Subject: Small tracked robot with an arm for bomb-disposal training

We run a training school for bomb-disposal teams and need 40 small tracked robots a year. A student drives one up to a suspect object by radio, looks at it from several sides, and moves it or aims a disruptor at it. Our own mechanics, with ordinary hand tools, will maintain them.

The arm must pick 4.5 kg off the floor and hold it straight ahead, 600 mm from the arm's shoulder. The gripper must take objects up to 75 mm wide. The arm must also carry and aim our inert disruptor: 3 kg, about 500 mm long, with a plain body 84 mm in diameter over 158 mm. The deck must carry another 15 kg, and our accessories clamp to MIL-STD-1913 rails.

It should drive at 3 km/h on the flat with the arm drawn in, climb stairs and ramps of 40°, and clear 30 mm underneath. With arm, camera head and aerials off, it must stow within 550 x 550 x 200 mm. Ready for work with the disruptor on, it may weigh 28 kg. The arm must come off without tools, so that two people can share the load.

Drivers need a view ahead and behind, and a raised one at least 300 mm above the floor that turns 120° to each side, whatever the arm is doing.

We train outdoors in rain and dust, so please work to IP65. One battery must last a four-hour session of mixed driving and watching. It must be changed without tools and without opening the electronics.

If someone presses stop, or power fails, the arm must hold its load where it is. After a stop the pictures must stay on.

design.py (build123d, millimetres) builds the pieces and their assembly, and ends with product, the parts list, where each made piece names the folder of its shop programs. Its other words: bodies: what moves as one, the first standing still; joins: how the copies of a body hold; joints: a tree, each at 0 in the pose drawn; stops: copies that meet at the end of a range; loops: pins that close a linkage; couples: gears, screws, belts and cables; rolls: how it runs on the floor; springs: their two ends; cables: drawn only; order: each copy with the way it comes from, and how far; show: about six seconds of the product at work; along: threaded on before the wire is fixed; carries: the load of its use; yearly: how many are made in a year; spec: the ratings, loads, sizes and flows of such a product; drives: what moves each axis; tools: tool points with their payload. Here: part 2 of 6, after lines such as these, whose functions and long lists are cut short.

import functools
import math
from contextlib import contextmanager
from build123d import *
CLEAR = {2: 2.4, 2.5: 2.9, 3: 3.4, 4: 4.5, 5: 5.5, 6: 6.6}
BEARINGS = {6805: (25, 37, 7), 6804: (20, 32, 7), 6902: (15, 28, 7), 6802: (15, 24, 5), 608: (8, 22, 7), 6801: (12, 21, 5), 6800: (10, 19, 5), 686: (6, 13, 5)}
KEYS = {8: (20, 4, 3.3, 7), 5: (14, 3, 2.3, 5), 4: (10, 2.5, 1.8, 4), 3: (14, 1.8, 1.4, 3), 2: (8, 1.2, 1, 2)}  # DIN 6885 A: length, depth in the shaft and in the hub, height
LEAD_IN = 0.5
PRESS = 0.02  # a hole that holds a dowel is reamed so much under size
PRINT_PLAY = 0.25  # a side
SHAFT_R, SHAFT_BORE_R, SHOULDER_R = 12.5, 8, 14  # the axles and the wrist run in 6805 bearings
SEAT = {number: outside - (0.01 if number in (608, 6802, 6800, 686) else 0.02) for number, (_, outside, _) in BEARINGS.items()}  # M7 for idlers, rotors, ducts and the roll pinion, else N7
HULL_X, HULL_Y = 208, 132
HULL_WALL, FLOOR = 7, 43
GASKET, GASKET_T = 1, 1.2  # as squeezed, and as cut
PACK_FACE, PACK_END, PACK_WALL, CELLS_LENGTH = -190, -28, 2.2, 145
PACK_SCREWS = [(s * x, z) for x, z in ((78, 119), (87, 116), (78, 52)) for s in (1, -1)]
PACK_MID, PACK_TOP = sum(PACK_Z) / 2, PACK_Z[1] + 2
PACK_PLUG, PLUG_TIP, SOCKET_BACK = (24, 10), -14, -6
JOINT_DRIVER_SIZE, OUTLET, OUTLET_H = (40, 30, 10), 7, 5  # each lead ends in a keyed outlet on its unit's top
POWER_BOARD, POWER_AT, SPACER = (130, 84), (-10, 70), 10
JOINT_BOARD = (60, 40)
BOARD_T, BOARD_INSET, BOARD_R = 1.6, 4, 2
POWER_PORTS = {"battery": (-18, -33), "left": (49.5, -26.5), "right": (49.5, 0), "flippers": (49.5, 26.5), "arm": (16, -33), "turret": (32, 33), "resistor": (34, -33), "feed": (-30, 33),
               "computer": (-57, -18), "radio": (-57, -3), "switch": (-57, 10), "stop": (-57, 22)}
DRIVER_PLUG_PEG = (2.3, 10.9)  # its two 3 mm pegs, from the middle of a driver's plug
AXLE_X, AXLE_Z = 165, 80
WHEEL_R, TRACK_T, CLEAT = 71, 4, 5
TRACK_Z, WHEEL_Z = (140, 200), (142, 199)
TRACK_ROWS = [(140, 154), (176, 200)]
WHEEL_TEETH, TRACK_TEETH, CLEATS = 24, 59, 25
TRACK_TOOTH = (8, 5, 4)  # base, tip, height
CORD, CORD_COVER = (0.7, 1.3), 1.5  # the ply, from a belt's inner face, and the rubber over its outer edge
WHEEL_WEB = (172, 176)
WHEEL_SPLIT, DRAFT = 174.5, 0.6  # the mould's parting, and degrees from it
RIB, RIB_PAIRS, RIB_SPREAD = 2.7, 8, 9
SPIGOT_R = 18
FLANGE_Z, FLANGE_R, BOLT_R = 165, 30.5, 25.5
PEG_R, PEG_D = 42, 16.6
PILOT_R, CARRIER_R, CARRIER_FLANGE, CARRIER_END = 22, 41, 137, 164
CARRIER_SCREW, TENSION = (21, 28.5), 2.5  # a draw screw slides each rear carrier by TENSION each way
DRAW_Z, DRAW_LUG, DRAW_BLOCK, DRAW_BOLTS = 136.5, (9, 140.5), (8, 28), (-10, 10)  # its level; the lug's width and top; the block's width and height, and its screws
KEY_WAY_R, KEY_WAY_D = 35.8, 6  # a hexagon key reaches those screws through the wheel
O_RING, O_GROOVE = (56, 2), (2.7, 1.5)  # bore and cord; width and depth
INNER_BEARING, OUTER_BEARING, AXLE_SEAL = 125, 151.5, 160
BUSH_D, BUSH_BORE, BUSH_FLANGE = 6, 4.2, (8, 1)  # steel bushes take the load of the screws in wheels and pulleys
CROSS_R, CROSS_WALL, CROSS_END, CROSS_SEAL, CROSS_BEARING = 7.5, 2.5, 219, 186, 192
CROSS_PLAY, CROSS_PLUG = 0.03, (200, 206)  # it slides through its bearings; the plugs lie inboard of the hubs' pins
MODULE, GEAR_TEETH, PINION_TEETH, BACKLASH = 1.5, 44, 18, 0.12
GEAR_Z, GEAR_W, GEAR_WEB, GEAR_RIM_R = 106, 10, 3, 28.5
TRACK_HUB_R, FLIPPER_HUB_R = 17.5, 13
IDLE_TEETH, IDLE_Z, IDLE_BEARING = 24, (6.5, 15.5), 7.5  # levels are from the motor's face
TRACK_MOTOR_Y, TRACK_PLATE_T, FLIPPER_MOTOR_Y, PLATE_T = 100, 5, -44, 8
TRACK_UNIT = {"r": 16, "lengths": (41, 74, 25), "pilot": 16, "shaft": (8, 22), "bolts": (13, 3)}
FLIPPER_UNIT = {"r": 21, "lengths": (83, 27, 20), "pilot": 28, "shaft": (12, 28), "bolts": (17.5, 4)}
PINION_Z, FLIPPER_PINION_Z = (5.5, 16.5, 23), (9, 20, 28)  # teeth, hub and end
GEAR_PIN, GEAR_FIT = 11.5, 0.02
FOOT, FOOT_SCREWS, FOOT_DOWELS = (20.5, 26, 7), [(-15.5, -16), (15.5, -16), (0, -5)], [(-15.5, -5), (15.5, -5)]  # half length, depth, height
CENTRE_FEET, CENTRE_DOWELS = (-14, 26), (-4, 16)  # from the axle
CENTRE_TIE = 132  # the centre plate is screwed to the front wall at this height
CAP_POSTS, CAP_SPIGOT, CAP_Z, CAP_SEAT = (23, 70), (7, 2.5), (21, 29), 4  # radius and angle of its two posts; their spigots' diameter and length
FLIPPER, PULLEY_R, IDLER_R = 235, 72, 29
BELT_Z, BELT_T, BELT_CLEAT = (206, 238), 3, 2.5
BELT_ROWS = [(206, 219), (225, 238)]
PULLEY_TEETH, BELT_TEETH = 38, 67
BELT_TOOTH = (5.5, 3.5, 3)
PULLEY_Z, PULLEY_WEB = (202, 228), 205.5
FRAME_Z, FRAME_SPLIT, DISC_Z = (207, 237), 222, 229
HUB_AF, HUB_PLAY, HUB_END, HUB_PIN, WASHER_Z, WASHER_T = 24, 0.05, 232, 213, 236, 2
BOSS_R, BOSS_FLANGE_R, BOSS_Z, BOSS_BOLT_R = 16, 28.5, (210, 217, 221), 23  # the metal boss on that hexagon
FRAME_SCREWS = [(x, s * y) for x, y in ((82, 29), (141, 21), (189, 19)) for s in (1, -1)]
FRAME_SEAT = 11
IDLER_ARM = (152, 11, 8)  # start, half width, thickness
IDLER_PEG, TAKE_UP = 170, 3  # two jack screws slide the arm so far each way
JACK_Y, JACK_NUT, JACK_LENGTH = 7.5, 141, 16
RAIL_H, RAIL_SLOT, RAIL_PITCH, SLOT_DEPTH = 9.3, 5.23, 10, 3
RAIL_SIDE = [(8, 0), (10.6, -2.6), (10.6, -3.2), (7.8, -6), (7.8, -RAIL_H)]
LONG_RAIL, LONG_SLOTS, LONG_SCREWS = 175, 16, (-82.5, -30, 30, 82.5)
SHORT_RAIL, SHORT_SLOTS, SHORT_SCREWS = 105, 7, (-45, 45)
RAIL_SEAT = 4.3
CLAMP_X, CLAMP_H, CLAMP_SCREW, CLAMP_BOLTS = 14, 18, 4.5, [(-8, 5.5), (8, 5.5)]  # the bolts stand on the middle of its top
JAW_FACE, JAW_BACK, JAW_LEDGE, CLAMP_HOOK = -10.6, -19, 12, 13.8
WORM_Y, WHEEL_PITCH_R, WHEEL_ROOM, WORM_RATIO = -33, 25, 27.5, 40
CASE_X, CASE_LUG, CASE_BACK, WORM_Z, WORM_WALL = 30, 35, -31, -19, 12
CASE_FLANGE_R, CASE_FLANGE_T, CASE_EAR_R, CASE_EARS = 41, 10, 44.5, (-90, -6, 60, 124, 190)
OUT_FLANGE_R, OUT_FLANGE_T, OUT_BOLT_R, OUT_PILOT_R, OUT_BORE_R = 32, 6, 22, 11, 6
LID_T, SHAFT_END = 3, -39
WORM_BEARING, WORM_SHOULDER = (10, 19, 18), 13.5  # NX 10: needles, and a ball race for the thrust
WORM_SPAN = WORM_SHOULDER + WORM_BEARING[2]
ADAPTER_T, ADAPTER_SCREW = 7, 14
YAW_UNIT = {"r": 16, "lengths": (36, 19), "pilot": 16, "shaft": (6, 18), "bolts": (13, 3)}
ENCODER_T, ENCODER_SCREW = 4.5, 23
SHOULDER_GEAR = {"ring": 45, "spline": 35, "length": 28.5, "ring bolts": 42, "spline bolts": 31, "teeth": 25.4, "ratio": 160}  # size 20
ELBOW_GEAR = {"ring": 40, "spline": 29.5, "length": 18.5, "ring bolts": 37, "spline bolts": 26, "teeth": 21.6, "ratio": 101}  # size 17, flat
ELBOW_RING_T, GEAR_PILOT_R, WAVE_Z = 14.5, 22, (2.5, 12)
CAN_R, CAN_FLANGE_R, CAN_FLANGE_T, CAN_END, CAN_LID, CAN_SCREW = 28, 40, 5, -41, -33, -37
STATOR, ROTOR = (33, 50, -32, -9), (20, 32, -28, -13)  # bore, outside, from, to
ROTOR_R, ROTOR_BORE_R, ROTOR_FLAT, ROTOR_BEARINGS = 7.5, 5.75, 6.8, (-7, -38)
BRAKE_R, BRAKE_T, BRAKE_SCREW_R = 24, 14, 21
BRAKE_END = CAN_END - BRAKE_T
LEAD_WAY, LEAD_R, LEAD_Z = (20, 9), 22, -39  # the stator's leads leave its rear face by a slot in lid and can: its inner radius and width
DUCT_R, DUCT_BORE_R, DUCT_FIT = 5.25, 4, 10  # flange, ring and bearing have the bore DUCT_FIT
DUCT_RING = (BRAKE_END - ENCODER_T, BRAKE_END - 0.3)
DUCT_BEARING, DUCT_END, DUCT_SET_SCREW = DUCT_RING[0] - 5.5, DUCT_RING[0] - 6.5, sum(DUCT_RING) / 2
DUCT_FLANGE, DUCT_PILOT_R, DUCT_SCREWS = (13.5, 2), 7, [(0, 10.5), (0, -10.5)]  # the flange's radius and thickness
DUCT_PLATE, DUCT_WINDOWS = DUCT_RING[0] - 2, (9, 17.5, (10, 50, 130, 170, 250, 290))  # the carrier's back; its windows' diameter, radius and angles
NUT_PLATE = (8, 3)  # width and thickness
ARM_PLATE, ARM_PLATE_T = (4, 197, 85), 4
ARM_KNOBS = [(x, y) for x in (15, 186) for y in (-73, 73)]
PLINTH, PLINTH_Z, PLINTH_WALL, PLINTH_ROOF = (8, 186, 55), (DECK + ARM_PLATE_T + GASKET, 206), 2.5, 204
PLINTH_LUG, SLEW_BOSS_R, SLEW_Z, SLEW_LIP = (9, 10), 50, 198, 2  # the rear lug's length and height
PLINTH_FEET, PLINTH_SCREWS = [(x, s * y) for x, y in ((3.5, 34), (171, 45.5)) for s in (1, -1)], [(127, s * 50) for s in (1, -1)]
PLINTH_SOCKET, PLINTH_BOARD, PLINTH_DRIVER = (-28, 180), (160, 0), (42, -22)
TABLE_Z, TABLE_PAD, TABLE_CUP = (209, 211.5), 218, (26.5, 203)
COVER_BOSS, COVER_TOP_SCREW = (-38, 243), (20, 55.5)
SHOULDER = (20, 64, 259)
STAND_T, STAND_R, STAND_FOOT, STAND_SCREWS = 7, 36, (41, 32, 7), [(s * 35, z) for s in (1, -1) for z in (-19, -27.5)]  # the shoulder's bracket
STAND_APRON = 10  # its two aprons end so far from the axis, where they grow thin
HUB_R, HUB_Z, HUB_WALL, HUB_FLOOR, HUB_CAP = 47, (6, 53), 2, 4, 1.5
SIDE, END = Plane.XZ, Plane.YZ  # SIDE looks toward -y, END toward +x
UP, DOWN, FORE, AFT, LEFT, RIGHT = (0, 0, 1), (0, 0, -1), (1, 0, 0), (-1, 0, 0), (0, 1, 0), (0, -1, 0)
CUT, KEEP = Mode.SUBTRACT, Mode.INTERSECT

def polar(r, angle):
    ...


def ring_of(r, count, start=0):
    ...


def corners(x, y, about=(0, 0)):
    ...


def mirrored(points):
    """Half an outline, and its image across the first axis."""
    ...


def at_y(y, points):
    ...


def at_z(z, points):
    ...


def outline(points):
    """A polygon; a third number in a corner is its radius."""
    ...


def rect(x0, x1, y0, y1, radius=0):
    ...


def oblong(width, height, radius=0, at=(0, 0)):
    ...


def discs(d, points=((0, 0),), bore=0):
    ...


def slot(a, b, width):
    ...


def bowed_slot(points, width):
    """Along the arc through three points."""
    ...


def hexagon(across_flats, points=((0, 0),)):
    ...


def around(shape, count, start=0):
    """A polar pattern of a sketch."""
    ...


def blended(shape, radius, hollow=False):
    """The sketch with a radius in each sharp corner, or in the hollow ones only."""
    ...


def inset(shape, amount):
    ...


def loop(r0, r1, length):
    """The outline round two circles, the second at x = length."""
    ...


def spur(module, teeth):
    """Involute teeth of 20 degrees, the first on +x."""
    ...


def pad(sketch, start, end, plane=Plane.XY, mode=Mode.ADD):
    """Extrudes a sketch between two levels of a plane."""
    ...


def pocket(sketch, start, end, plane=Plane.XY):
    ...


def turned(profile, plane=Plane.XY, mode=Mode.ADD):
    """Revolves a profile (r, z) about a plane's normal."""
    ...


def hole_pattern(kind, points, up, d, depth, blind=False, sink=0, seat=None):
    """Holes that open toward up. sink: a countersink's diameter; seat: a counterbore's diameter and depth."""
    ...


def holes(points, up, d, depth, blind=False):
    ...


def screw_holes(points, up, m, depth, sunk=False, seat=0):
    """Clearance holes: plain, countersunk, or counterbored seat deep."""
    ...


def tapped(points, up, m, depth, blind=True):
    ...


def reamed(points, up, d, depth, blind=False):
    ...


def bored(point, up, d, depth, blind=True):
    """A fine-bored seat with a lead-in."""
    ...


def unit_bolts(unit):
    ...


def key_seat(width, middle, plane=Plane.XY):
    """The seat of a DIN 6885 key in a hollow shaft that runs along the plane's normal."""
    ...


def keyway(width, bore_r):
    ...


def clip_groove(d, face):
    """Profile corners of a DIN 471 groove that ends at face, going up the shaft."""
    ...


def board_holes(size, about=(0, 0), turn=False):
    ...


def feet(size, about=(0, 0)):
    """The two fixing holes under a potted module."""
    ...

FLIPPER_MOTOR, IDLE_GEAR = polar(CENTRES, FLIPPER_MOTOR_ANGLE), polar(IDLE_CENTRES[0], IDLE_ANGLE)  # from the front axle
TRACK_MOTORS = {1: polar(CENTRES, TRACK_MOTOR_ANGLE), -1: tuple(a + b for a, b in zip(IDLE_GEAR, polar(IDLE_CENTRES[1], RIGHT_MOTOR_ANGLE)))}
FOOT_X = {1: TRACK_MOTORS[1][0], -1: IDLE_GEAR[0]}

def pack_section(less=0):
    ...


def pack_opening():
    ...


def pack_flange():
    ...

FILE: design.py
def make_battery_lid():
    """Bonded into the case."""
    with BuildPart() as part:
        pad(pack_section(), -PACK_END - 2, -PACK_END, SIDE)
        chamfer(part.faces().sort_by(Axis.Y)[-1].edges(), 1)
        pad(pack_section(PACK_WALL + PRINT_PLAY), -PACK_END, -PACK_END + 5, SIDE)
        pocket(pack_section(PACK_WALL + 2), -PACK_END, -PACK_END + 5, SIDE)
        pocket(oblong(PACK_PLUG[0] + 0.5, PACK_PLUG[1] + 0.5, 2, (0, PACK_MID)), -PACK_END - 2, -PACK_END, SIDE)
    return part.part


def make_battery_gasket():
    with BuildPart() as part:
        pad(pack_flange() - pack_opening() - discs(CLEAR[4], PACK_SCREWS), 0, GASKET_T)
    return part.part


def bare_board(size, pegs=()):
    with BuildPart() as part:
        pad(oblong(*size, BOARD_R) - discs(3.2, board_holes(size)), 0, BOARD_T)
        if pegs:
            pocket(discs(3, pegs), 0, BOARD_T)
    return part.part


def make_power_board():
    """A fuse and a diode for each feed, two stop relays with their precharge, the brake chopper, and outlets."""
    plugs = [POWER_PORTS[name] for name in ("left", "flippers", "right")]
    return bare_board(POWER_BOARD, [(x + DRIVER_PLUG_PEG[0], y + s * DRIVER_PLUG_PEG[1]) for x, y in plugs for s in (1, -1)])


def make_joint_board():
    """Controller, CAN port, an outlet for a brushless driver and two motor bridges with current limits."""
    return bare_board(JOINT_BOARD)


# ================================================================ running gear
CARRIER_PROFILE = [
    (SEAT[6805] / 2, INNER_BEARING, LEAD_IN), (PILOT_R - 0.02, INNER_BEARING, LEAD_IN), (PILOT_R - 0.02, HULL_Y), (CARRIER_R, HULL_Y), (CARRIER_R, DRAW_LUG[1]),
    (PILOT_R, DRAW_LUG[1]), (PILOT_R, CARRIER_END, LEAD_IN), (SEAT[6805] / 2, CARRIER_END, LEAD_IN), (SEAT[6805] / 2, OUTER_BEARING), (17, OUTER_BEARING),
    (17, INNER_BEARING + 7), (SEAT[6805] / 2, INNER_BEARING + 7)]
DRIVE_SHAFT_PROFILE = [
    (SHAFT_BORE_R, GEAR_Z - 3, 0.3), (SHAFT_R, GEAR_Z - 3, LEAD_IN), *clip_groove(25, GEAR_Z), *clip_groove(25, INNER_BEARING), (SHAFT_R, FLANGE_Z),
    (FLANGE_R, FLANGE_Z, 0.4), (FLANGE_R, WHEEL_WEB[0], 0.4), (SPIGOT_R, WHEEL_WEB[0]),
    (SPIGOT_R, WHEEL_Z[1], LEAD_IN), (SEAT[6902] / 2, WHEEL_Z[1], LEAD_IN), (SEAT[6902] / 2, CROSS_BEARING), (12, CROSS_BEARING, 0.3), (12, CROSS_SEAL),
    (11, CROSS_SEAL), (11, FLANGE_Z + 2), (9.5, FLANGE_Z), (9.5, INNER_BEARING + 4), (SHAFT_BORE_R, INNER_BEARING + 2)]
WEAR_SLEEVE_PROFILE = [(SHAFT_R - PRESS / 2, OUTER_BEARING + 7, 0.3), (SHOULDER_R, OUTER_BEARING + 7, 0.4), (SHOULDER_R, FLANGE_Z), (SHAFT_R - PRESS / 2, FLANGE_Z, 0.3)]
BUSH_LENGTHS = {"wheel": WHEEL_WEB[1] - WHEEL_WEB[0], "pulley": PULLEY_WEB - WHEEL_WEB[0]}
WHEEL_SCREWS, PULLEY_SCREWS = ring_of(BOLT_R, 4, 22.5), ring_of(BOLT_R, 4, 67.5)
GEAR_KEY, CARRIER_EDGE = GEAR_Z + 7.7, CARRIER_SCREW[0] + 11


def carrier_flange():
    x, y = CARRIER_SCREW
    return outline(mirrored([(CARRIER_EDGE, 10, 30), (x + 6, y + 5, 6), (-x - 6, y + 5, 6), (-CARRIER_EDGE, 10, 30)]))


def make_carrier():
    """Holds an axle's two bearings and its seal. On the rear axle its lug takes the draw screw."""
    lug = blended(discs(2 * PILOT_R + 0.6) + rect(-CARRIER_R - 10, 0, -DRAW_LUG[0] / 2, DRAW_LUG[0] / 2), 5.2, hollow=True)
    with BuildPart() as part:
        turned(CARRIER_PROFILE)
        pocket(discs(2 * CARRIER_R + 2) - lug, CARRIER_FLANGE, DRAW_LUG[1])
        pad(carrier_flange(), INNER_BEARING, CARRIER_END, mode=KEEP)
        pocket(discs(sum(O_RING) + O_GROOVE[0], bore=sum(O_RING) - O_GROOVE[0]), HULL_Y, HULL_Y + O_GROOVE[1])
        for x, y in corners(*CARRIER_SCREW):
            pocket(slot((x - TENSION, y), (x + TENSION, y), CLEAR[4]), HULL_Y, CARRIER_FLANGE)
        tapped([(-CARRIER_EDGE, 0, DRAW_Z)], AFT, 4, 10)
    return part.part


def make_tension_block():
    """On the hull's rear corner, where a key reaches the draw screw from behind with the track on."""
    with BuildPart() as part:
        pad(oblong(*DRAW_BLOCK, 1), HULL_Y, DRAW_LUG[1])
        screw_holes([(0, y, DRAW_LUG[1]) for y in DRAW_BOLTS], UP, 3, DRAW_LUG[1] - HULL_Y)
        screw_holes([(-DRAW_BLOCK[0] / 2, 0, DRAW_Z)], AFT, 4, DRAW_BLOCK[0])
    return part.part


def make_drive_shaft():
    with BuildPart() as part:
        turned(DRIVE_SHAFT_PROFILE)
        key_seat(5, GEAR_KEY)
        tapped(at_z(WHEEL_WEB[0], WHEEL_SCREWS + PULLEY_SCREWS), UP, 4, WHEEL_WEB[0] - FLANGE_Z, blind=False)
    return part.part


def make_wear_sleeve():
    """The hardened and ground land of an axle's seal."""
    with BuildPart() as part:
        turned(WEAR_SLEEVE_PROFILE)
    return part.part


def bush_profile(kind):
    """z = 0 is under its flange. It reaches the drive shaft, so that the screw clamps metal."""
    r, (flange_d, flange_t), length = BUSH_D / 2 - 0.05, BUSH_FLANGE, BUSH_LENGTHS[kind]
    return [(BUSH_BORE / 2, -length), (r, -length, 0.2), (r, 0), (flange_d / 2, 0), (flange_d / 2, flange_t), (BUSH_BORE / 2, flange_t)]


def make_wheel_bush():
    with BuildPart() as part:
        turned(bush_profile("wheel"))
    return part.part


def make_pulley_bush():
    with BuildPart() as part:
        turned(bush_profile("pulley"))
    return part.part


def tooth(base, tip, height):
    """A belt's tooth on the line x = 0, pointing to -x; a negative height makes a cleat."""
    sunk = math.copysign(0.6, height)
    return outline(mirrored([(sunk, base / 2), (0, base / 2), (-height, tip / 2)]))


def rim_groove(radius, form, more=0):
    base, tip, height = form
    return Pos(radius, 0) * tooth(base + 1.6 + 2 * more, tip + 1 + 2 * more, height + 0.4 + more)


def along_loop(r0, r1, length, count, depth, first=0):
    """Even places round a belt whose cord lies depth outside the two radii, from first pitches past its far end."""
    turn = 90 - math.degrees(math.asin((r0 - r1) / length))
    arc, run = math.radians(turn) * (r1 + depth), length * math.sin(math.radians(turn))
    half = arc + run + math.radians(180 - turn) * (r0 + depth)
    for k in range(count):
        s = 2 * half * (k + first) / count
        side, s = (1, s) if s <= half else (-1, 2 * half - s)
        if s <= arc:
            angle, centre, r = math.degrees(s / (r1 + depth)), length, r1
        elif s <= arc + run:
            share = (s - arc) / run
            angle, centre, r = turn, length * (1 - share), r1 + (r0 - r1) * share
        else:
            angle, centre, r = turn + math.degrees((s - arc - run) / (r0 + depth)), 0, r0
        x, y = polar(r, side * angle)
        yield Pos(centre + x, y) * Rot(0, 0, side * angle)


TRACK_LOOP, BELT_LOOP = (WHEEL_R, WHEEL_R, 2 * AXLE_X), (PULLEY_R, IDLER_R + BELT_TOOTH[2], FLIPPER)
STAGGER = (0.5, 0)  # in pitches, for the inner and the outer row of teeth


def tooth_row(run, teeth, form, first):
    with BuildSketch() as row:
        add([place * tooth(*form) for place in along_loop(*run, teeth, 1, first)])
    return row.sketch


def cord_ply(run, width):
    r0, r1, length = run
    with BuildPart(mode=Mode.PRIVATE) as part:
        pad(loop(r0 + CORD[1], r1 + CORD[1], length) - loop(r0 + CORD[0], r1 + CORD[0], length), width[0], width[1] - CORD_COVER)
    return part.part


def belt(run, thickness, width, rows, teeth, form, cleat):
    r0, r1, length = run
    with BuildPart() as part:
        with BuildSketch(mode=Mode.PRIVATE) as band:
            add(loop(r0 + thickness, r1 + thickness, length))
            add([place * Pos(thickness, 0) * tooth(*cleat) for place in along_loop(*run, CLEATS, thickness)])
            add(loop(*run), mode=CUT)
        pad(band.sketch, *width)
        for span, first in zip(rows, STAGGER):
            pad(tooth_row(run, teeth, form, first), *span)
        add(cord_ply(run, width), mode=CUT)
    return part.part


def make_track():
    """From the rear axle to the front one. The wheels' lands run between its two rows of teeth."""
    return belt(TRACK_LOOP, TRACK_T, TRACK_Z, TRACK_ROWS, TRACK_TEETH, TRACK_TOOTH, (13, 5, -CLEAT))


def make_flipper_track():
    return belt(BELT_LOOP, BELT_T, BELT_Z, BELT_ROWS, BELT_TEETH, BELT_TOOTH, (6, 2.5, -BELT_CLEAT))


def drafted(z):
    """What a wall of the wheel has lost on each side at this level."""
    return abs(z - WHEEL_SPLIT) * math.tan(math.radians(DRAFT))


def wheel_ring(inner, outer, end):
    turned([(inner, WHEEL_SPLIT), (outer, WHEEL_SPLIT), (outer - drafted(end), end), (inner + drafted(end), end)])


def polar_copies(shape, count, start, mode=Mode.ADD):
    with PolarLocations(0, count, start):
        add(shape, mode=mode)


def wheel_ribs(inner, outer, end, start):
    with BuildPart(mode=Mode.PRIVATE) as rib:
        pad(outline([(s * (RIB / 2 - drafted(z)), z) for s, z in ((1, WHEEL_SPLIT), (1, end), (-1, end), (-1, WHEEL_SPLIT))]), inner, outer, END)
    polar_copies(rib.part, RIB_PAIRS, start)


def rim_pockets(section, levels, first):
    """One for each tooth; section takes the draft at a level."""
    shape = loft([Plane.XY.offset(z) * section(drafted(z)) for z in levels], ruled=True, mode=Mode.PRIVATE)
    polar_copies(shape, WHEEL_TEETH, 360 * first / WHEEL_TEETH, CUT)


def make_wheel():
    """Moulded: rings and paired ribs outside the web, gussets inside it."""
    rim_r, skirt_r, (back, face), gusset = 64.5, 67.6, WHEEL_Z, WHEEL_Z[0] + 14
    with BuildPart() as part:
        wheel_ribs(FLANGE_R + 4, skirt_r + 1, gusset, 0)
        turned([(0, WHEEL_SPLIT), (FLANGE_R + 4, WHEEL_SPLIT), (rim_r - 4, gusset), (0, gusset)], mode=CUT)
        wheel_ring(skirt_r, WHEEL_R, back)
        wheel_ring(rim_r, WHEEL_R, face)
        pad(discs(2 * skirt_r + 2), 2 * WHEEL_SPLIT - WHEEL_WEB[1], WHEEL_WEB[1])
        pad(discs(2 * FLANGE_R + 3), *WHEEL_WEB)
        for radius in (SPIGOT_R + 3, 32.6, 55):
            wheel_ring(radius - 2.9, radius, face)
        for s in (1, -1):
            wheel_ribs(SPIGOT_R + 1, rim_r + 1, face - 1, s * RIB_SPREAD)
        turned([(0, WHEEL_WEB[0]), (SPIGOT_R + 0.6, WHEEL_WEB[0]), (SPIGOT_R + 0.1, WHEEL_WEB[0] + LEAD_IN), (SPIGOT_R + 0.1, WHEEL_SPLIT), (SPIGOT_R + 0.1 + drafted(face), face), (0, face)], mode=CUT)
        for levels, first in zip(((back, TRACK_ROWS[0][1] + 0.5), (TRACK_ROWS[1][0] - 0.5, face)), STAGGER):
            rim_pockets(lambda more: rim_groove(WHEEL_R, TRACK_TOOTH, more), levels, first)
        rim_pockets(lambda more: slot((skirt_r, -1.6), (skirt_r, 1.6), 2.6 + 2 * more), (TRACK_ROWS[1][0] - 0.5, face), 0.5)  # cores the teeth
        pocket(discs(BUSH_D, WHEEL_SCREWS + PULLEY_SCREWS) + discs(KEY_WAY_D, ring_of(KEY_WAY_R, 4, 67.5)), *WHEEL_WEB)
    return part.part


def make_flipper_pulley():
    """Its four pegs stand between the front wheel's ribs."""
    pegs = ring_of(PEG_R, 4, 22.5)
    with BuildPart() as part:
        pad(discs(2 * PULLEY_R, bore=2 * PULLEY_R - 12), *PULLEY_Z)
        pad(discs(2 * PULLEY_R - 12), PULLEY_Z[0], PULLEY_Z[0] + 2.5)
        pad(discs(64), WHEEL_Z[1], PULLEY_WEB)
        pad(around(rect(31, PULLEY_R - 5, -1, 1), RIB_PAIRS), PULLEY_Z[0], PULLEY_Z[1] - 6)
        pad(discs(PEG_D, pegs), WHEEL_Z[1] - 7, PULLEY_Z[0])
        pocket(discs(PEG_D - 5, pegs) + discs(30) + discs(BUSH_D + PRINT_PLAY, PULLEY_SCREWS), WHEEL_Z[1] - 7, PULLEY_WEB)
        for (start, end), first in zip(BELT_ROWS, STAGGER):
            pocket(around(rim_groove(PULLEY_R, BELT_TOOTH), PULLEY_TEETH, 360 * first / PULLEY_TEETH), start - 0.3, end + 0.3)
    return part.part


def gear_blank(bore_r, hub_r, hub_end):
    tip_r = MODULE * (GEAR_TEETH + 2) / 2
    return [(bore_r, 0, LEAD_IN), (tip_r, 0), (tip_r, GEAR_W), (hub_r, GEAR_W), (hub_r, hub_end, LEAD_IN), (bore_r, hub_end, LEAD_IN)]


def gear_web(hub_r):
    """Milled down on the hub's side."""
    pocket(discs(2 * GEAR_RIM_R, bore=2 * hub_r), GEAR_WEB, GEAR_W)


TRACK_GEAR_PROFILE = gear_blank(SHAFT_R + GEAR_FIT / 2, TRACK_HUB_R, INNER_BEARING - 1.3 - GEAR_Z)
FLIPPER_GEAR_PROFILE = gear_blank(CROSS_R + GEAR_FIT / 2, FLIPPER_HUB_R, GEAR_W / 2 + GEAR_PIN + 6)
PINION_TIP_R, IDLE_TIP_R = (MODULE * (teeth + 2) / 2 for teeth in (PINION_TEETH, IDLE_TEETH))
PINION_BORE_R, FLIPPER_PINION_BORE_R = ((unit["shaft"][0] + GEAR_FIT) / 2 for unit in (TRACK_UNIT, FLIPPER_UNIT))
PINION_PROFILE = [(PINION_BORE_R, PINION_Z[0], LEAD_IN), (PINION_TIP_R, PINION_Z[0]), (PINION_TIP_R, PINION_Z[1]), (8.5, PINION_Z[1]), (8.5, PINION_Z[2], LEAD_IN), (PINION_BORE_R, PINION_Z[2], LEAD_IN)]
JOURNAL_R = (BEARINGS[6804][0] + 0.012) / 2  # k5
FLIPPER_PINION_PROFILE = [
    (FLIPPER_PINION_BORE_R, FLIPPER_PINION_Z[0], LEAD_IN), (PINION_TIP_R, FLIPPER_PINION_Z[0]), (PINION_TIP_R, FLIPPER_PINION_Z[1]), (11.2, FLIPPER_PINION_Z[1]), (11.2, CAP_Z[0]),
    (JOURNAL_R, CAP_Z[0]), (JOURNAL_R, FLIPPER_PINION_Z[2], LEAD_IN), (FLIPPER_PINION_BORE_R, FLIPPER_PINION_Z[2], LEAD_IN)]
IDLE_GEAR_PROFILE = [(SEAT[608] / 2, IDLE_Z[1], 0.3), (IDLE_TIP_R, IDLE_Z[1]), (IDLE_TIP_R, IDLE_Z[0]), (9.5, IDLE_Z[0]), (9.5, IDLE_BEARING), (SEAT[608] / 2, IDLE_BEARING)]
PINION_SCREW = (PINION_Z[1] + PINION_Z[2]) / 2
CAP_SCREWS = ring_of(CAP_POSTS[0], 2, CAP_POSTS[1])


def make_track_gear():
    with BuildPart() as part:
        turned(TRACK_GEAR_PROFILE)
        pad(spur(MODULE, GEAR_TEETH), 0, 30, mode=KEEP)
        pocket(keyway(5, SHAFT_R), 0, 30)
        gear_web(TRACK_HUB_R)
        holes(at_z(GEAR_WEB, ring_of(23, 10, 18)), UP, 9, GEAR_WEB)
    return part.part


def make_flipper_gear():
    with BuildPart() as part:
        turned(FLIPPER_GEAR_PROFILE)
        pad(spur(MODULE, GEAR_TEETH), 0, 30, mode=KEEP)
        gear_web(FLIPPER_HUB_R)
        holes(at_z(GEAR_WEB, ring_of(21, 8, 22.5)), UP, 9, GEAR_WEB)
        reamed([(FLIPPER_HUB_R, 0, GEAR_W / 2 + GEAR_PIN)], FORE, 5, 2 * FLIPPER_HUB_R)
    return part.part


def make_pinion():
    """Its teeth stand close to the gearhead's bearing."""
    with BuildPart() as part:
        turned(PINION_PROFILE)
        pad(spur(MODULE, PINION_TEETH), 0, 30, mode=KEEP)
        pocket(keyway(3, TRACK_UNIT["shaft"][0] / 2), 0, 30)
        tapped([(0, 8.5, PINION_SCREW)], LEFT, 4, 6, blind=False)
    return part.part


def make_flipper_pinion():
    """Its hub runs in a bearing of its own, which takes the tooth force off the gearhead."""
    with BuildPart() as part:
        turned(FLIPPER_PINION_PROFILE)
        pad(spur(MODULE, PINION_TEETH), 0, 30, mode=KEEP)
        pocket(keyway(4, FLIPPER_UNIT["shaft"][0] / 2), 0, 30)
    return part.part


def make_idle_gear():
    with BuildPart() as part:
        turned(IDLE_GEAR_PROFILE)
        pad(spur(MODULE, IDLE_TEETH), 0, 30, mode=KEEP)
    return part.part


def motor_seat(unit, at, thick, bolts=None):
    """The motor lies below z = 0."""
    bored((*at, 0), DOWN, unit["pilot"], thick, blind=False)
    screw_holes([(at[0] + x, at[1] + y, thick) for x, y in bolts or unit_bolts(unit)], UP, unit["bolts"][1], thick, sunk=True)


def motor_foot():
    """Under a plate whose origin lies on the floor; two dowels set the gears' centres."""
    half, deep, high = FOOT
    pad(rect(-half, half, 0, high), TRACK_PLATE_T - deep, 0)
    tapped([(x, 0, z) for x, z in FOOT_SCREWS], RIGHT, 4, high, blind=False)
    reamed([(x, 0, z) for x, z in FOOT_DOWELS], RIGHT, 4.02, high)


def on_plate(side, at):
    """A place from the front axle, on that side's motor plate."""
    return (side * (FOOT_X[side] - at[0]), at[1] + AXLE_Z - FLOOR)


def make_motor_plate():
    """For the left track."""
    (_, y), half = on_plate(1, TRACK_MOTORS[1]), FOOT[0]
    with BuildPart() as part:
        pad(outline([(-half, 0), (half, 0), (half, y + 16, 10), (-half, y + 16, 10)]), 0, TRACK_PLATE_T)
        motor_foot()
        motor_seat(TRACK_UNIT, (0, y), TRACK_PLATE_T)
    return part.part


def make_idle_plate():
    """For the right track: the motor, and the idle gear's shoulder screw."""
    (x, y), stud, half = on_plate(-1, TRACK_MOTORS[-1]), on_plate(-1, IDLE_GEAR), FOOT[0]
    with BuildPart() as part:
        pad(outline([(-half, 0), (half, 0), (half, 30, 12), (x + 12, y + 17, 10), (x - 17, y + 17, 10), (x - 17, y - 14, 10), (-half, 22, 10)]), 0, TRACK_PLATE_T)
        motor_foot()
        pad(discs(12, [stud]), -7, IDLE_BEARING)
        motor_seat(TRACK_UNIT, (x, y), TRACK_PLATE_T)
        bored((*stud, IDLE_BEARING), UP, 8, 3)
        tapped([(*stud, IDLE_BEARING - 3)], UP, 6, IDLE_BEARING + 4, blind=False)
    return part.part


def make_centre_plate():
    """Carries the flipper motor and the cross shaft's middle bearing."""
    (x, y), foot = FLIPPER_MOTOR, FLOOR - AXLE_Z
    wall, tie = HULL_X - HULL_WALL - AXLE_X, CENTRE_TIE - AXLE_Z
    posts = [(x + u, y + v) for u, v in CAP_SCREWS]
    with BuildPart() as part:
        pad(outline([(-20, foot), (32, foot), (32, -22, 10), (20, -8, 10), (18, 14, 10), (6, 30, 7), (12, tie - 6, 7), (wall, tie - 6), (wall, tie + 6), (x + 2, tie + 9, 8), (x - 20, y + 15, 10),
                     (x - 19, y - 12, 10), (x - 12, y - 29, 6), (-20, y - 36, 7)]), 0, PLATE_T)
        motor_seat(FLIPPER_UNIT, FLIPPER_MOTOR, PLATE_T)
        bored((0, 0, PLATE_T), UP, SEAT[6902], 7)
        pocket(discs(24), 0, PLATE_T)
        tapped([(0, s * ENCODER_SCREW, PLATE_T) for s in (1, -1)], UP, 2.5, PLATE_T, blind=False)
        hole_pattern("tap", at_z(PLATE_T, posts), UP, 4, PLATE_T, seat=(CAP_SPIGOT[0], CAP_SPIGOT[1] + 0.2))
        tapped([(f, foot, PLATE_T / 2) for f in CENTRE_FEET], RIGHT, 5, 9)
        reamed([(f, foot, PLATE_T / 2) for f in CENTRE_DOWELS], RIGHT, 4.02, 8, blind=True)
        tapped([(wall, tie, PLATE_T / 2)], FORE, 4, 10.5)
    return part.part


def make_pinion_cap():
    """Bridges the flipper pinion; the origin is on its axis, and a spigot under each post locates it."""
    (reach, angle), (spigot_d, spigot) = CAP_POSTS, CAP_SPIGOT
    with BuildPart() as part:
        pad(around(loop(19.5, 5, reach), 2, angle), *CAP_Z)
        pad(discs(9, CAP_SCREWS), PLATE_T, CAP_Z[0])
        pad(discs(spigot_d - 0.04, CAP_SCREWS), PLATE_T - spigot, PLATE_T)
        bored((0, 0, CAP_Z[0]), DOWN, SEAT[6804], 7)
        pocket(discs(28), *CAP_Z)
        screw_holes(at_z(CAP_Z[1], CAP_SCREWS), UP, 4, CAP_Z[1] - PLATE_T + spigot, seat=CAP_SEAT)
    return part.part


CROSS_GEAR = PLATE_T + 1.5 - FLIPPER_MOTOR_Y  # the flipper gear's inner face, toward the right
CROSS_PINS = (-HUB_PIN, CROSS_GEAR + GEAR_W / 2 + GEAR_PIN, HUB_PIN)

def make_cross_shaft():
    """A sliding fit in its three bearings, which are set with retaining compound."""
    with BuildPart() as part:
        pad(discs(2 * CROSS_R - CROSS_PLAY, bore=2 * (CROSS_R - CROSS_WALL)), -CROSS_END, CROSS_END)
        reamed([(CROSS_R, 0, z) for z in CROSS_PINS], FORE, 5, 2 * CROSS_R)
    return part.part


FLIPPER_HUB_PROFILE = [(CROSS_R, WHEEL_Z[1], LEAD_IN), (9.5, WHEEL_Z[1]), (9.5, FRAME_Z[0]), (14, FRAME_Z[0], LEAD_IN), (14, HUB_END),
                       (0, HUB_END), (0, CROSS_END + 1), (CROSS_R, CROSS_END + 1)]
FLIPPER_BOSS_PROFILE = [(HUB_AF / 2 - 0.25, BOSS_Z[0], 0.2), (BOSS_R, BOSS_Z[0], LEAD_IN), (BOSS_R, BOSS_Z[1]), (BOSS_FLANGE_R, BOSS_Z[1], 0.4), (BOSS_FLANGE_R, BOSS_Z[2], 0.4),
                        (BOSS_R, BOSS_Z[2]), (BOSS_R, HUB_END, LEAD_IN), (HUB_AF / 2 - 0.25, HUB_END, 0.2)]
BOSS_BOLTS, JACKS = ring_of(BOSS_BOLT_R, 6), [(s * JACK_Y, FRAME_SPLIT) for s in (1, -1)]


def make_flipper_hub():
    with BuildPart() as part:
        turned(FLIPPER_HUB_PROFILE)
        pad(Rot(0, 0, 90) * hexagon(HUB_AF), WHEEL_Z[1], HUB_END, mode=KEEP)
        tapped([(0, 0, HUB_END)], UP, 6, HUB_END - CROSS_END - 1, blind=False)
        reamed([(0, HUB_AF / 2, HUB_PIN)], LEFT, 5, HUB_AF)
    return part.part


def make_flipper_boss():
    """A close fit on the hub's hexagon; its flange is bolted to the frame."""
    with BuildPart() as part:
        turned(FLIPPER_BOSS_PROFILE)
        pocket(hexagon(HUB_AF + HUB_PLAY), BOSS_Z[0], HUB_END)
        screw_holes(at_z(BOSS_Z[1], BOSS_BOLTS), DOWN, 4, BOSS_Z[2] - BOSS_Z[1], sunk=True)
    return part.part


def make_hub_washer():
    with BuildPart() as part:
        pad(discs(32, bore=CLEAR[6]), 0, WASHER_T)
    return part.part


def flipper_half(face):
    """One half of the tapered frame, from the split to its face: a shell with windows, bosses and the idler arm's channel."""
    out = math.copysign(1, face - FRAME_SPLIT)
    start, half, thick = IDLER_ARM
    body = (loop(PULLEY_R - 4, IDLER_R - 1, FLIPPER) & rect(56, 213, -80, 80)) - discs(2 * PULLEY_R + 4) - discs(2 * IDLER_R + 2, [(FLIPPER - TAKE_UP, 0)])
    panel = (loop(PULLEY_R - 7, IDLER_R - 4, FLIPPER) & rect(62, 206, -80, 80)) - discs(2 * PULLEY_R + 10) - discs(2 * IDLER_R + 8, [(FLIPPER - TAKE_UP, 0)])
    windows = [outline([(90, s * 4, 4), (132, s * 4, 4), (132, s * 18, 4), (104, s * 31, 4), (90, s * 21, 4)]) for s in (1, -1)]
    pad(body, FRAME_SPLIT, face)
    pocket(panel, face - out * 3, face)
    pocket(panel, FRAME_SPLIT, face - out * 5)
    guide = (loop(BELT_LOOP[0] - 0.8, BELT_LOOP[1] - 0.8, FLIPPER) - loop(PULLEY_R - 6, IDLER_R - 3, FLIPPER)) & rect(120, 205, -80, 80)
    pad(guide, FRAME_SPLIT, FRAME_SPLIT + out * (BELT_ROWS[1][0] - FRAME_SPLIT - PRINT_PLAY))  # runs between the belt's rows of teeth
    pad(discs(10, FRAME_SCREWS) + [inset(w, -2) for w in windows], FRAME_SPLIT, face - out * 3)
    pad(rect(start - 4, 201, -half - 3, half + 3), FRAME_SPLIT, face - out * 0.5)
    pad(rect(132, start, -half - 3, half + 3), FRAME_SPLIT, face - out * 3)
    for window in windows:
        pocket(window, FRAME_SPLIT, face)
    for y in (-8, 0, 8):
        pocket(slot((start + 2, y), (196, y), 4.5), face - out * 5, face)
    pocket(rect(start - TAKE_UP, FLIPPER, -half - PRINT_PLAY, half + PRINT_PLAY), FRAME_SPLIT, FRAME_SPLIT + out * thick / 2)
    pocket(discs(CLEAR[4], JACKS), 126, start, END)  # a key reaches the jack screws from the windows
    pocket(hexagon(7.3, JACKS), JACK_NUT, JACK_NUT + 3.5, END)
    pad(discs(7.6, [(IDLER_PEG, 0)]), FRAME_SPLIT + out * 0.5, FRAME_SPLIT + out * thick / 2)
    pocket(discs(CLEAR[3], FRAME_SCREWS), FRAME_SPLIT, face)


def make_flipper_frame():
    """The outer half, with the spoked disc that sits on the hub."""
    face, disc_r = FRAME_Z[1], PULLEY_R - 5
    with BuildPart() as part:
        flipper_half(face)
        pocket(discs(6.4, FRAME_SCREWS), FRAME_SPLIT + FRAME_SEAT, face)
        pad((loop(PULLEY_R - 4, IDLER_R - 1, FLIPPER) & discs(2 * PULLEY_R + 6) & rect(22, 80, -80, 80)) - discs(2 * disc_r - 2), DISC_Z, face - 1.5)
        for radius, wall in ((disc_r, 3), (57, 3), (45, 3), (23, 6)):
            pad(discs(2 * radius, bore=2 * (radius - wall)), DISC_Z, face)
        pad(around(rect(20, disc_r - 1, -1.5, 1.5), 2 * RIB_PAIRS), DISC_Z, face)
        turned([(0, BOSS_Z[2]), (BOSS_FLANGE_R, BOSS_Z[2]), (BOSS_FLANGE_R + 2, DISC_Z - 3), (60, DISC_Z), (60, DISC_Z + 1.5), (0, DISC_Z + 1.5)])  # backs the spokes
        pad(discs(39), DISC_Z, WASHER_Z)
        pocket(discs(2 * (BOSS_R + PRINT_PLAY)), BOSS_Z[2], HUB_END)
        pocket(discs(5, BOSS_BOLTS), BOSS_Z[2], BOSS_Z[2] + 8.3)
        pocket(discs(CLEAR[6]), HUB_END, face)
    return part.part


def make_flipper_cover():
    """The inner half, with the nuts' pockets."""
    with BuildPart() as part:
        flipper_half(FRAME_Z[0])
        pocket(hexagon(5.9, FRAME_SCREWS), FRAME_Z[0], FRAME_SPLIT - FRAME_SEAT + 1)
    return part.part


def make_idler_arm():
    """The origin is the idler's axis."""
    start, half, thick = IDLER_ARM
    with BuildPart() as part:
        pad(outline(mirrored([(start - FLIPPER, half, 2), (-20, half, 8), (-8, 15, 8), (15, 15, 12)])), -thick / 2, thick / 2)
        bored((0, 0, thick / 2), UP, SEAT[608], 7.2)
        pocket(discs(18), -thick / 2, thick / 2)
        pocket(slot((IDLER_PEG - FLIPPER - TAKE_UP, 0), (IDLER_PEG - FLIPPER + TAKE_UP, 0), 8) + slot((-48, 0), (-26, 0), 13), -thick / 2, thick / 2)
    return part.part


IDLER_HUB, IDLER_FACE = 3.5, 13.5
IDLER_AXLE_PROFILE = [(0, 0.3 - IDLER_FACE), (4, 0.3 - IDLER_FACE, 0.3), (4, IDLER_FACE - 0.3, 0.3), (0, IDLER_FACE - 0.3)]


def make_idler_axle():
    with BuildPart() as part:
        turned(IDLER_AXLE_PROFILE)
        for s in (1, -1):
            tapped([(0, 0, s * (IDLER_FACE - 0.3))], (0, 0, s), 5, 8)
    return part.part


def make_idler():
    """One of the pair that the idler arm runs between."""
    inner, outer = 5, 14.5
    with BuildPart() as part:
        turned([(IDLER_R - 3.5, inner), (IDLER_R, inner, 0.8), (IDLER_R, outer, 0.8), (IDLER_R - 3.5, outer)])
        pad(around(rect(10, IDLER_R - 2, -1.5, 1.5), 6), inner, outer)
        pad(discs(28), inner, IDLER_FACE)
        pad(discs(12), IDLER_HUB, inner)
        pocket(discs(8.4), 0, outer)
    return part.part


# ================================================================ rails
def rail_section():
    return [(y, z) for y, z in RAIL_SIDE] + [(-y, z) for y, z in reversed(RAIL_SIDE)]


def rail_slots(count):
    return [RAIL_PITCH * (k - (count - 1) / 2) for k in range(count)]


def rail(length, slots, screws):
    """MIL-STD-1913; z = 0 is its top."""
    with BuildPart() as part:
        pad(outline(rail_section()), -length / 2, length / 2, END)
        for x in rail_slots(slots):
            pocket(oblong(RAIL_SLOT, 30, at=(x, 0)), -SLOT_DEPTH, 0)
        screw_holes([(x, 0, 0) for x in screws], UP, 3, RAIL_H, seat=RAIL_SEAT)
    return part.part


def make_long_rail():
    return rail(LONG_RAIL, LONG_SLOTS, LONG_SCREWS)


def make_short_rail():
    return rail(SHORT_RAIL, SHORT_SLOTS, SHORT_SCREWS)


def make_rail_clamp():
    """Sits on the whole top of a MIL-STD-1913 rail and hooks under one flank; its pin stands in a slot."""
    with BuildPart() as part:
        pad(outline([(JAW_FACE, 0), (CLAMP_HOOK, 0), (CLAMP_HOOK - 5.6, -5.6), (CLAMP_HOOK - 5.6, -6.4), (17, -6.4, 1.5), (17, CLAMP_H, 1), (JAW_FACE + CLAMP_H - JAW_LEDGE, CLAMP_H), (JAW_FACE, JAW_LEDGE)]), -CLAMP_X, CLAMP_X, END)
        tapped([(0, JAW_FACE, CLAMP_SCREW)], RIGHT, 5, 13.5)
        tapped(at_z(CLAMP_H, CLAMP_BOLTS), UP, 4, 8.2)
        reamed([(RAIL_PITCH, 0, 0)], DOWN, 5 - PRESS, 5.2, blind=True)
    return part.part


def make_rail_jaw():
    """Its two hooks bear on the clamp's ledge and under the rail, so that the screw wedges the rail up onto its seat."""
    back = JAW_FACE - 1.6
    with BuildPart() as part:
        pad(outline([(JAW_BACK, -6.4, 1), (-8.2, -6.4), (-8.2, -5.6), (back, -1.6, 3.1), (back, JAW_LEDGE - 1.6, 3.1), (JAW_FACE + 3, JAW_LEDGE + 3), (JAW_FACE + 3, 17), (JAW_BACK, 17, 1)]), -12, 12, END)
        screw_holes([(0, JAW_BACK, CLAMP_SCREW)], RIGHT, 5, back - JAW_BACK)
    return part.part


# ================================================================ yaw drive
OUT_BOLTS, OUT_DOWEL = ring_of(OUT_BOLT_R, 8, 22.5), (OUT_BOLT_R, 0)
CASE_SCREWS = [polar(CASE_EAR_R, angle) for angle in CASE_EARS]
LID_SCREWS, LID_BACK = [(24.5, 25), (-24.5, 25), (-25, -19), CASE_SCREWS[0]], CASE_BACK - LID_T
ADAPTER_SCREWS = [(s * ADAPTER_SCREW, -s * ADAPTER_SCREW) for s in (1, -1)]
WHEEL_HUB = KEYS[8][0] / 2
JOINT_SHAFT_PROFILE = [
    (OUT_BORE_R, SHAFT_END, 0.8), (SHAFT_R, SHAFT_END, LEAD_IN), *clip_groove(25, WORM_Z - WHEEL_HUB), (SHAFT_R, WORM_Z + WHEEL_HUB), (16, WORM_Z + WHEEL_HUB, 0.3),
    (16, -OUT_FLANGE_T), (OUT_FLANGE_R, -OUT_FLANGE_T, 0.4), (OUT_FLANGE_R, 0, 0.4), (OUT_PILOT_R, 0, LEAD_IN), (OUT_PILOT_R, -3), (OUT_BORE_R, -3)]


def case_ear(angle):
    return slot(polar(CASE_FLANGE_R - 3, angle), polar(CASE_EAR_R, angle), 10)


def make_large_case():
    """Houses the worm set. Its flange clamps the crossed-roller bearing's outer ring into the plinth."""
    low, top, post = WORM_Y - WORM_WALL, WHEEL_ROOM + 3.5, CASE_X - 7
    body = outline([(CASE_X, WORM_Y - 18), (CASE_X, top, 6), (-CASE_X, top, 6), (-CASE_X, WORM_Y + 20, 8), (-CASE_LUG, WORM_Y + 11), (-CASE_LUG, low), (-10, low, 4.5), (-4, low - 4.5, 4),
                    (4, low - 4.5, 4), (10, low, 4.5), (post - 5, low, 4.5), (post + 1, WORM_Y - 18)])
    with BuildPart() as part:
        pad(body, CASE_BACK, 0)
        pad(blended(discs(2 * CASE_FLANGE_R) + [case_ear(angle) for angle in CASE_EARS[1:]], 4.2, hollow=True) - rect(CASE_X, 60, -60, -15), -CASE_FLANGE_T, 0)
        pad(rect(post, CASE_X, WORM_Y + 9, WORM_Y + 17.5), WORM_Z - ADAPTER_SCREW - 4, CASE_BACK)
        pocket(discs(2 * OUT_FLANGE_R + 5), -OUT_FLANGE_T - 1, 0)
        pocket(discs(2 * WHEEL_ROOM), CASE_BACK, 0)
        bored((CASE_X, WORM_Y, WORM_Z), FORE, WORM_BEARING[1] - PRESS, CASE_X + WORM_SPAN)
        holes([(-CASE_LUG, WORM_Y, WORM_Z)], AFT, 13.5, CASE_LUG - WORM_SPAN)
        tapped([(CASE_X, WORM_Y + y, WORM_Z + z) for z, y in ADAPTER_SCREWS], FORE, 3, 12, blind=False)
        tapped(at_z(0, CASE_SCREWS[:1]), UP, 4, 7.5)
        tapped(at_z(0, CASE_SCREWS[1:]), UP, 4, CASE_FLANGE_T, blind=False)
        tapped(at_z(CASE_BACK, LID_SCREWS), DOWN, 3, 6)
    return part.part


def make_large_lid():
    """Keeps the grease in, and carries the encoder."""
    top, post = WHEEL_ROOM + 3.5, CASE_X - 7.2
    plate = outline([(CASE_X, WORM_Y + 17.7), (CASE_X, top, 6), (-CASE_X, top, 6), (-CASE_X, -24, 6), (-4, -CASE_EAR_R - 4.5, 3), (4, -CASE_EAR_R - 4.5, 3), (post, -24), (post, WORM_Y + 17.7)])
    with BuildPart() as part:
        pad(plate - discs(2 * SHAFT_R + 0.6), 0, LID_T)
        screw_holes(at_z(LID_T, LID_SCREWS), UP, 3, LID_T)
        tapped([(s * ENCODER_SCREW, 0, LID_T) for s in (1, -1)], UP, 2.5, LID_T, blind=False)
    return part.part


def make_joint_shaft():
    """Its flange and the turntable's neck clamp the crossed-roller bearing's inner ring."""
    with BuildPart() as part:
        turned(JOINT_SHAFT_PROFILE)
        key_seat(8, WORM_Z)
        tapped(at_z(0, OUT_BOLTS), UP, 4, OUT_FLANGE_T, blind=False)
        reamed([(*OUT_DOWEL, 0)], UP, 4 - PRESS, OUT_FLANGE_T)
    return part.part


def make_motor_adapter():
    """z = 0 is the motor's face. The worm's outer bearing pilots it. The shims in that seat, which set the worm's end play, are left out"""
    floor = ADAPTER_T - (WORM_SPAN - CASE_X)
    with BuildPart() as part:
        pad(blended(discs(2 * YAW_UNIT["r"] + 1) + slot(*ADAPTER_SCREWS, 8), 4.2), 0, ADAPTER_T)
        bored((0, 0, ADAPTER_T), UP, WORM_BEARING[1], ADAPTER_T - floor)
        bored((0, 0, floor), UP, YAW_UNIT["pilot"], floor, blind=False)
        screw_holes(at_z(ADAPTER_T, unit_bolts(YAW_UNIT)), UP, 3, ADAPTER_T, sunk=True)
        screw_holes(at_z(ADAPTER_T, ADAPTER_SCREWS), UP, 3, ADAPTER_T)
    return part.part


# ================================================================ shoulder and elbow drives
SHOULDER_SPLINE_BOLTS, SHOULDER_RING_BOLTS, ELBOW_SPLINE_BOLTS = (ring_of(r, 12, 15) for r in (SHOULDER_GEAR["spline bolts"], SHOULDER_GEAR["ring bolts"], ELBOW_GEAR["spline bolts"]))
ELBOW_WALL_BOLTS = [polar(ELBOW_GEAR["ring bolts"], side + angle) for side in (0, 180) for angle in (-30, 0, 30)]  # these six go on through the forearm's wall
ELBOW_CAN_BOLTS = [polar(ELBOW_GEAR["ring bolts"], side + angle) for side in (90, 270) for angle in (-30, 0, 30)]
BRAKE_SCREWS = ring_of(BRAKE_SCREW_R, 3, 90)
ROTOR_SEAT_R, DUCT_SEAT_R = SEAT[6802] / 2, SEAT[6800] / 2
MOTOR_CAN_PROFILE = [
    (10.5, 1.5), (GEAR_PILOT_R - 0.02, 1.5, 0.3), (GEAR_PILOT_R - 0.02, 0), (CAN_FLANGE_R, 0, 0.4), (CAN_FLANGE_R, -CAN_FLANGE_T, 0.4), (CAN_R - 0.02, -CAN_FLANGE_T), (CAN_R - 0.02, CAN_END, LEAD_IN),
    (STATOR[1] / 2, CAN_END, LEAD_IN), (STATOR[1] / 2, STATOR[3]), (23, STATOR[3]), (23, ROTOR_BEARINGS[0]), (ROTOR_SEAT_R, ROTOR_BEARINGS[0], 0.3), (ROTOR_SEAT_R, ROTOR_BEARINGS[0] + 5), (10.5, ROTOR_BEARINGS[0] + 5)]
MOTOR_LID_PROFILE = [
    (10.5, CAN_END), (STATOR[1] / 2 - 0.02, CAN_END, 0.3), (STATOR[1] / 2 - 0.02, CAN_LID, LEAD_IN), (ROTOR_SEAT_R, CAN_LID, 0.3), (ROTOR_SEAT_R, ROTOR_BEARINGS[1]), (10.5, ROTOR_BEARINGS[1])]
ROTOR_SHAFT_PROFILE = [
    (ROTOR_BORE_R, BRAKE_END + 1), (ROTOR_R, BRAKE_END + 1, LEAD_IN), (ROTOR_R, CAN_LID), (8.6, CAN_LID), (8.6, ROTOR[2]), (ROTOR[0] / 2 - 0.02, ROTOR[2], 0.3), (ROTOR[0] / 2 - 0.02, ROTOR[3]),
    (11.5, ROTOR[3]), (11.5, ROTOR[3] + 3), (8.6, ROTOR[3] + 3), (8.6, ROTOR_BEARINGS[0]), (ROTOR_R, ROTOR_BEARINGS[0]), (ROTOR_R, WAVE_Z[1], LEAD_IN), (ROTOR_BORE_R, WAVE_Z[1])]
ROTOR_FLATS = [(BRAKE_END + 1, CAN_END - 0.5), (WAVE_Z[0] - 0.5, WAVE_Z[1])]  # for the brake's hub and the wave generator
DUCT_FLANGE_PROFILE = [
    (DUCT_FIT / 2, -HUB_FLOOR), (DUCT_PILOT_R - 0.01, -HUB_FLOOR, 0.3), (DUCT_PILOT_R - 0.01, 0), (DUCT_FLANGE[0], 0), DUCT_FLANGE, (DUCT_FIT / 2, DUCT_FLANGE[1])]
DUCT_CARRIER_PROFILE = [
    (10.5, DUCT_RING[0]), (BRAKE_R + 0.02, DUCT_RING[0]), (BRAKE_R + 0.02, BRAKE_END + 2, 0.3), (BRAKE_R + 1.5, BRAKE_END + 2), (BRAKE_R + 1.5, DUCT_PLATE, 0.3), (12, DUCT_PLATE), (12, DUCT_END, 0.3),
    (8, DUCT_END), (8, DUCT_BEARING), (DUCT_SEAT_R, DUCT_BEARING), (DUCT_SEAT_R, DUCT_BEARING + 5, 0.2), (10.5, DUCT_BEARING + 5)]


def can_screws(radius):
    return [((x, y, CAN_SCREW), (x / radius, y / radius, 0)) for x, y in ring_of(radius, 3, 30)]


def lead_way():
    """Open to the rear, so that the stator goes in with its leads, and they lie along the brake while the can passes through its bore."""
    inner, width = LEAD_WAY
    return slot((inner + width / 2, 0), (CAN_R + 2, 0), width)


def make_motor_can():
    """Holds the stator; its flange has the bolt circles of both reducers."""
    with BuildPart() as part:
        turned(MOTOR_CAN_PROFILE)
        screw_holes(at_z(0, SHOULDER_SPLINE_BOLTS + ELBOW_WALL_BOLTS), UP, 3, CAN_FLANGE_T)
        tapped(at_z(0, ELBOW_CAN_BOLTS), UP, 3, CAN_FLANGE_T, blind=False)
        pocket(lead_way(), CAN_END, STATOR[2])
        for at, up in can_screws(CAN_R):
            screw_holes([at], up, 3, 3.5, sunk=True)
    return part.part


def make_motor_lid():
    """Holds the rotor's rear bearing, the brake and the encoder."""
    with BuildPart() as part:
        turned(MOTOR_LID_PROFILE)
        pocket(lead_way(), CAN_END, CAN_LID)
        tapped(at_z(CAN_END, BRAKE_SCREWS), DOWN, 2.5, CAN_LID - CAN_END, blind=False)
        for at, up in can_screws(STATOR[1] / 2):
            tapped([at], up, 3, 6)
    return part.part


def make_rotor_shaft():
    with BuildPart() as part:
        turned(ROTOR_SHAFT_PROFILE)
        for span in ROTOR_FLATS:
            pocket(rect(ROTOR_FLAT, 10, -10, 10), *span)
    return part.part


def duct_top(gear):
    return gear["length"] + HUB_FLOOR + 1


def duct_profile(gear):
    """A journal at each end. The rear one finds the encoder's ring and the bearing by its chamfer."""
    r, top = DUCT_FIT / 2 - 0.01, duct_top(gear)
    return [(DUCT_BORE_R, DUCT_END), (r, DUCT_END, LEAD_IN), (r, DUCT_RING[1]), (DUCT_R, DUCT_RING[1]), (DUCT_R, gear["length"]), (r, gear["length"]), (r, top, 0.2), (DUCT_BORE_R, top)]


def duct(gear):
    with BuildPart() as part:
        turned(duct_profile(gear))
    return part.part


def make_shoulder_duct():
    return duct(SHOULDER_GEAR)


def make_elbow_duct():
    return duct(ELBOW_GEAR)


def make_duct_flange():
    """z = 0 lies on the hub's floor. With its two screws out and the ring's set screw loose, the duct draws out of the joint."""
    with BuildPart() as part:
        turned(DUCT_FLANGE_PROFILE)
        screw_holes(at_z(DUCT_FLANGE[1], DUCT_SCREWS), UP, 2.5, DUCT_FLANGE[1])
    return part.part


def make_duct_carrier():
    """Holds the duct's bearing, and keeps the encoder's ring in its stator. Its skirt centres both on the brake; a key reaches the set screw through it."""
    d, radius, angles = DUCT_WINDOWS
    with BuildPart() as part:
        turned(DUCT_CARRIER_PROFILE)
        screw_holes(at_z(DUCT_PLATE, BRAKE_SCREWS), DOWN, 2.5, DUCT_RING[0] - DUCT_PLATE)
        holes(at_z(DUCT_PLATE, [polar(radius, angle) for angle in angles]), DOWN, d, DUCT_RING[0] - DUCT_PLATE)
        screw_holes([(-BRAKE_R - 1.5, 0, DUCT_SET_SCREW)], AFT, 3, 2)
    return part.part


def make_nut_plate():
    """Inside the forearm's wall, behind three of the elbow's ring bolts."""
    (width, thick), bolts = NUT_PLATE, ELBOW_WALL_BOLTS[:3]
    with BuildPart() as part:
        pad(bowed_slot(bolts, width), 0, thick)
        tapped(at_z(thick, bolts), UP, 3, thick, blind=False)
    return part.part


STAND_BACK, STAND_BASE = -CAN_FLANGE_T - STAND_T, TABLE_PAD - SHOULDER[2]


def make_shoulder_stand():
    """Stands on the turntable; twelve screws draw the reducer's spline and the motor's flange to it. Its aprons lie flush with that flange, and back the cover's seal."""
    half, deep, high = STAND_FOOT
    aprons = rect(STAND_APRON, half, STAND_BASE, -STAND_APRON) + rect(-half, -STAND_APRON, STAND_BASE, -STAND_APRON)
    with BuildPart() as part:
        web = outline([(-half, STAND_BASE), (half, STAND_BASE), (half, -STAND_APRON), (STAND_R, 0), (-STAND_R, 0), (-half, -STAND_APRON)])
        pad(blended(discs(2 * STAND_R) + web, 10, hollow=True), STAND_BACK, -CAN_FLANGE_T)
        pad(aprons - discs(2 * CAN_FLANGE_R + 0.4), -CAN_FLANGE_T, 0)
        pad(rect(-half, half, STAND_BASE, STAND_BASE + high), -deep, STAND_BACK)
        bored((0, 0, -CAN_FLANGE_T), UP, 2 * CAN_R, STAND_T, blind=False)
        screw_holes(at_z(-CAN_FLANGE_T, SHOULDER_SPLINE_BOLTS), UP, 3, STAND_T)
        screw_holes(at_y(STAND_BASE, STAND_SCREWS), RIGHT, 4, high)
        tapped([(0, STAND_R, COVER_TOP_SCREW[1] - SHOULDER[1])], LEFT, 3, 4.5)
    return part.part


# ================================================================ plinth and shoulder
def plinth_lug():
    """Behind the plinth, between the deck's rails."""
    rear, _, half = PLINTH
    return outline(mirrored([(rear, half - 5), (rear - PLINTH_LUG[0], half - 16)]))


def make_arm_plate():
    rear, front, half = ARM_PLATE
    with BuildPart() as part:
        pad(rect(rear, front, -half, half, 8) + plinth_lug(), 0, ARM_PLATE_T)
        screw_holes(at_z(0, ARM_KNOBS), DOWN, 5, ARM_PLATE_T)
        screw_holes(at_z(0, PLINTH_FEET), DOWN, 4, ARM_PLATE_T, sunk=True)
        screw_holes(at_z(0, PLINTH_SCREWS + feet(JOINT_DRIVER_SIZE, PLINTH_DRIVER)), DOWN, 3, ARM_PLATE_T, sunk=True)
        holes(at_z(0, board_holes(JOINT_BOARD, PLINTH_BOARD, turn=True)), DOWN, 4.2, ARM_PLATE_T)  # clinch standoffs
    return part.part


def plinth_outline():
    rear, front, half = PLINTH
    return outline(mirrored([(front, half - 9), (front - 11, half), (rear + 5, half), (rear, half - 5)]))


def plinth_room():
    rear, front, half = PLINTH[0] + PLINTH_WALL, PLINTH[1] - PLINTH_WALL, PLINTH[2] - PLINTH_WALL
    return outline(mirrored([(front, 40, 6.5), (166, 40, 4), (156, half, 6.5), (141, half, 6.5), (133, 46, 4), (121, 46, 4), (113, half, 6.5), (rear, half, 6.5)]))


def make_plinth_gasket():
    with BuildPart() as part:
        pad(plinth_outline() - plinth_room() - discs(3.2, PLINTH_SCREWS) - discs(8.4, PLINTH_FEET[2:]), 0, GASKET_T)
    return part.part
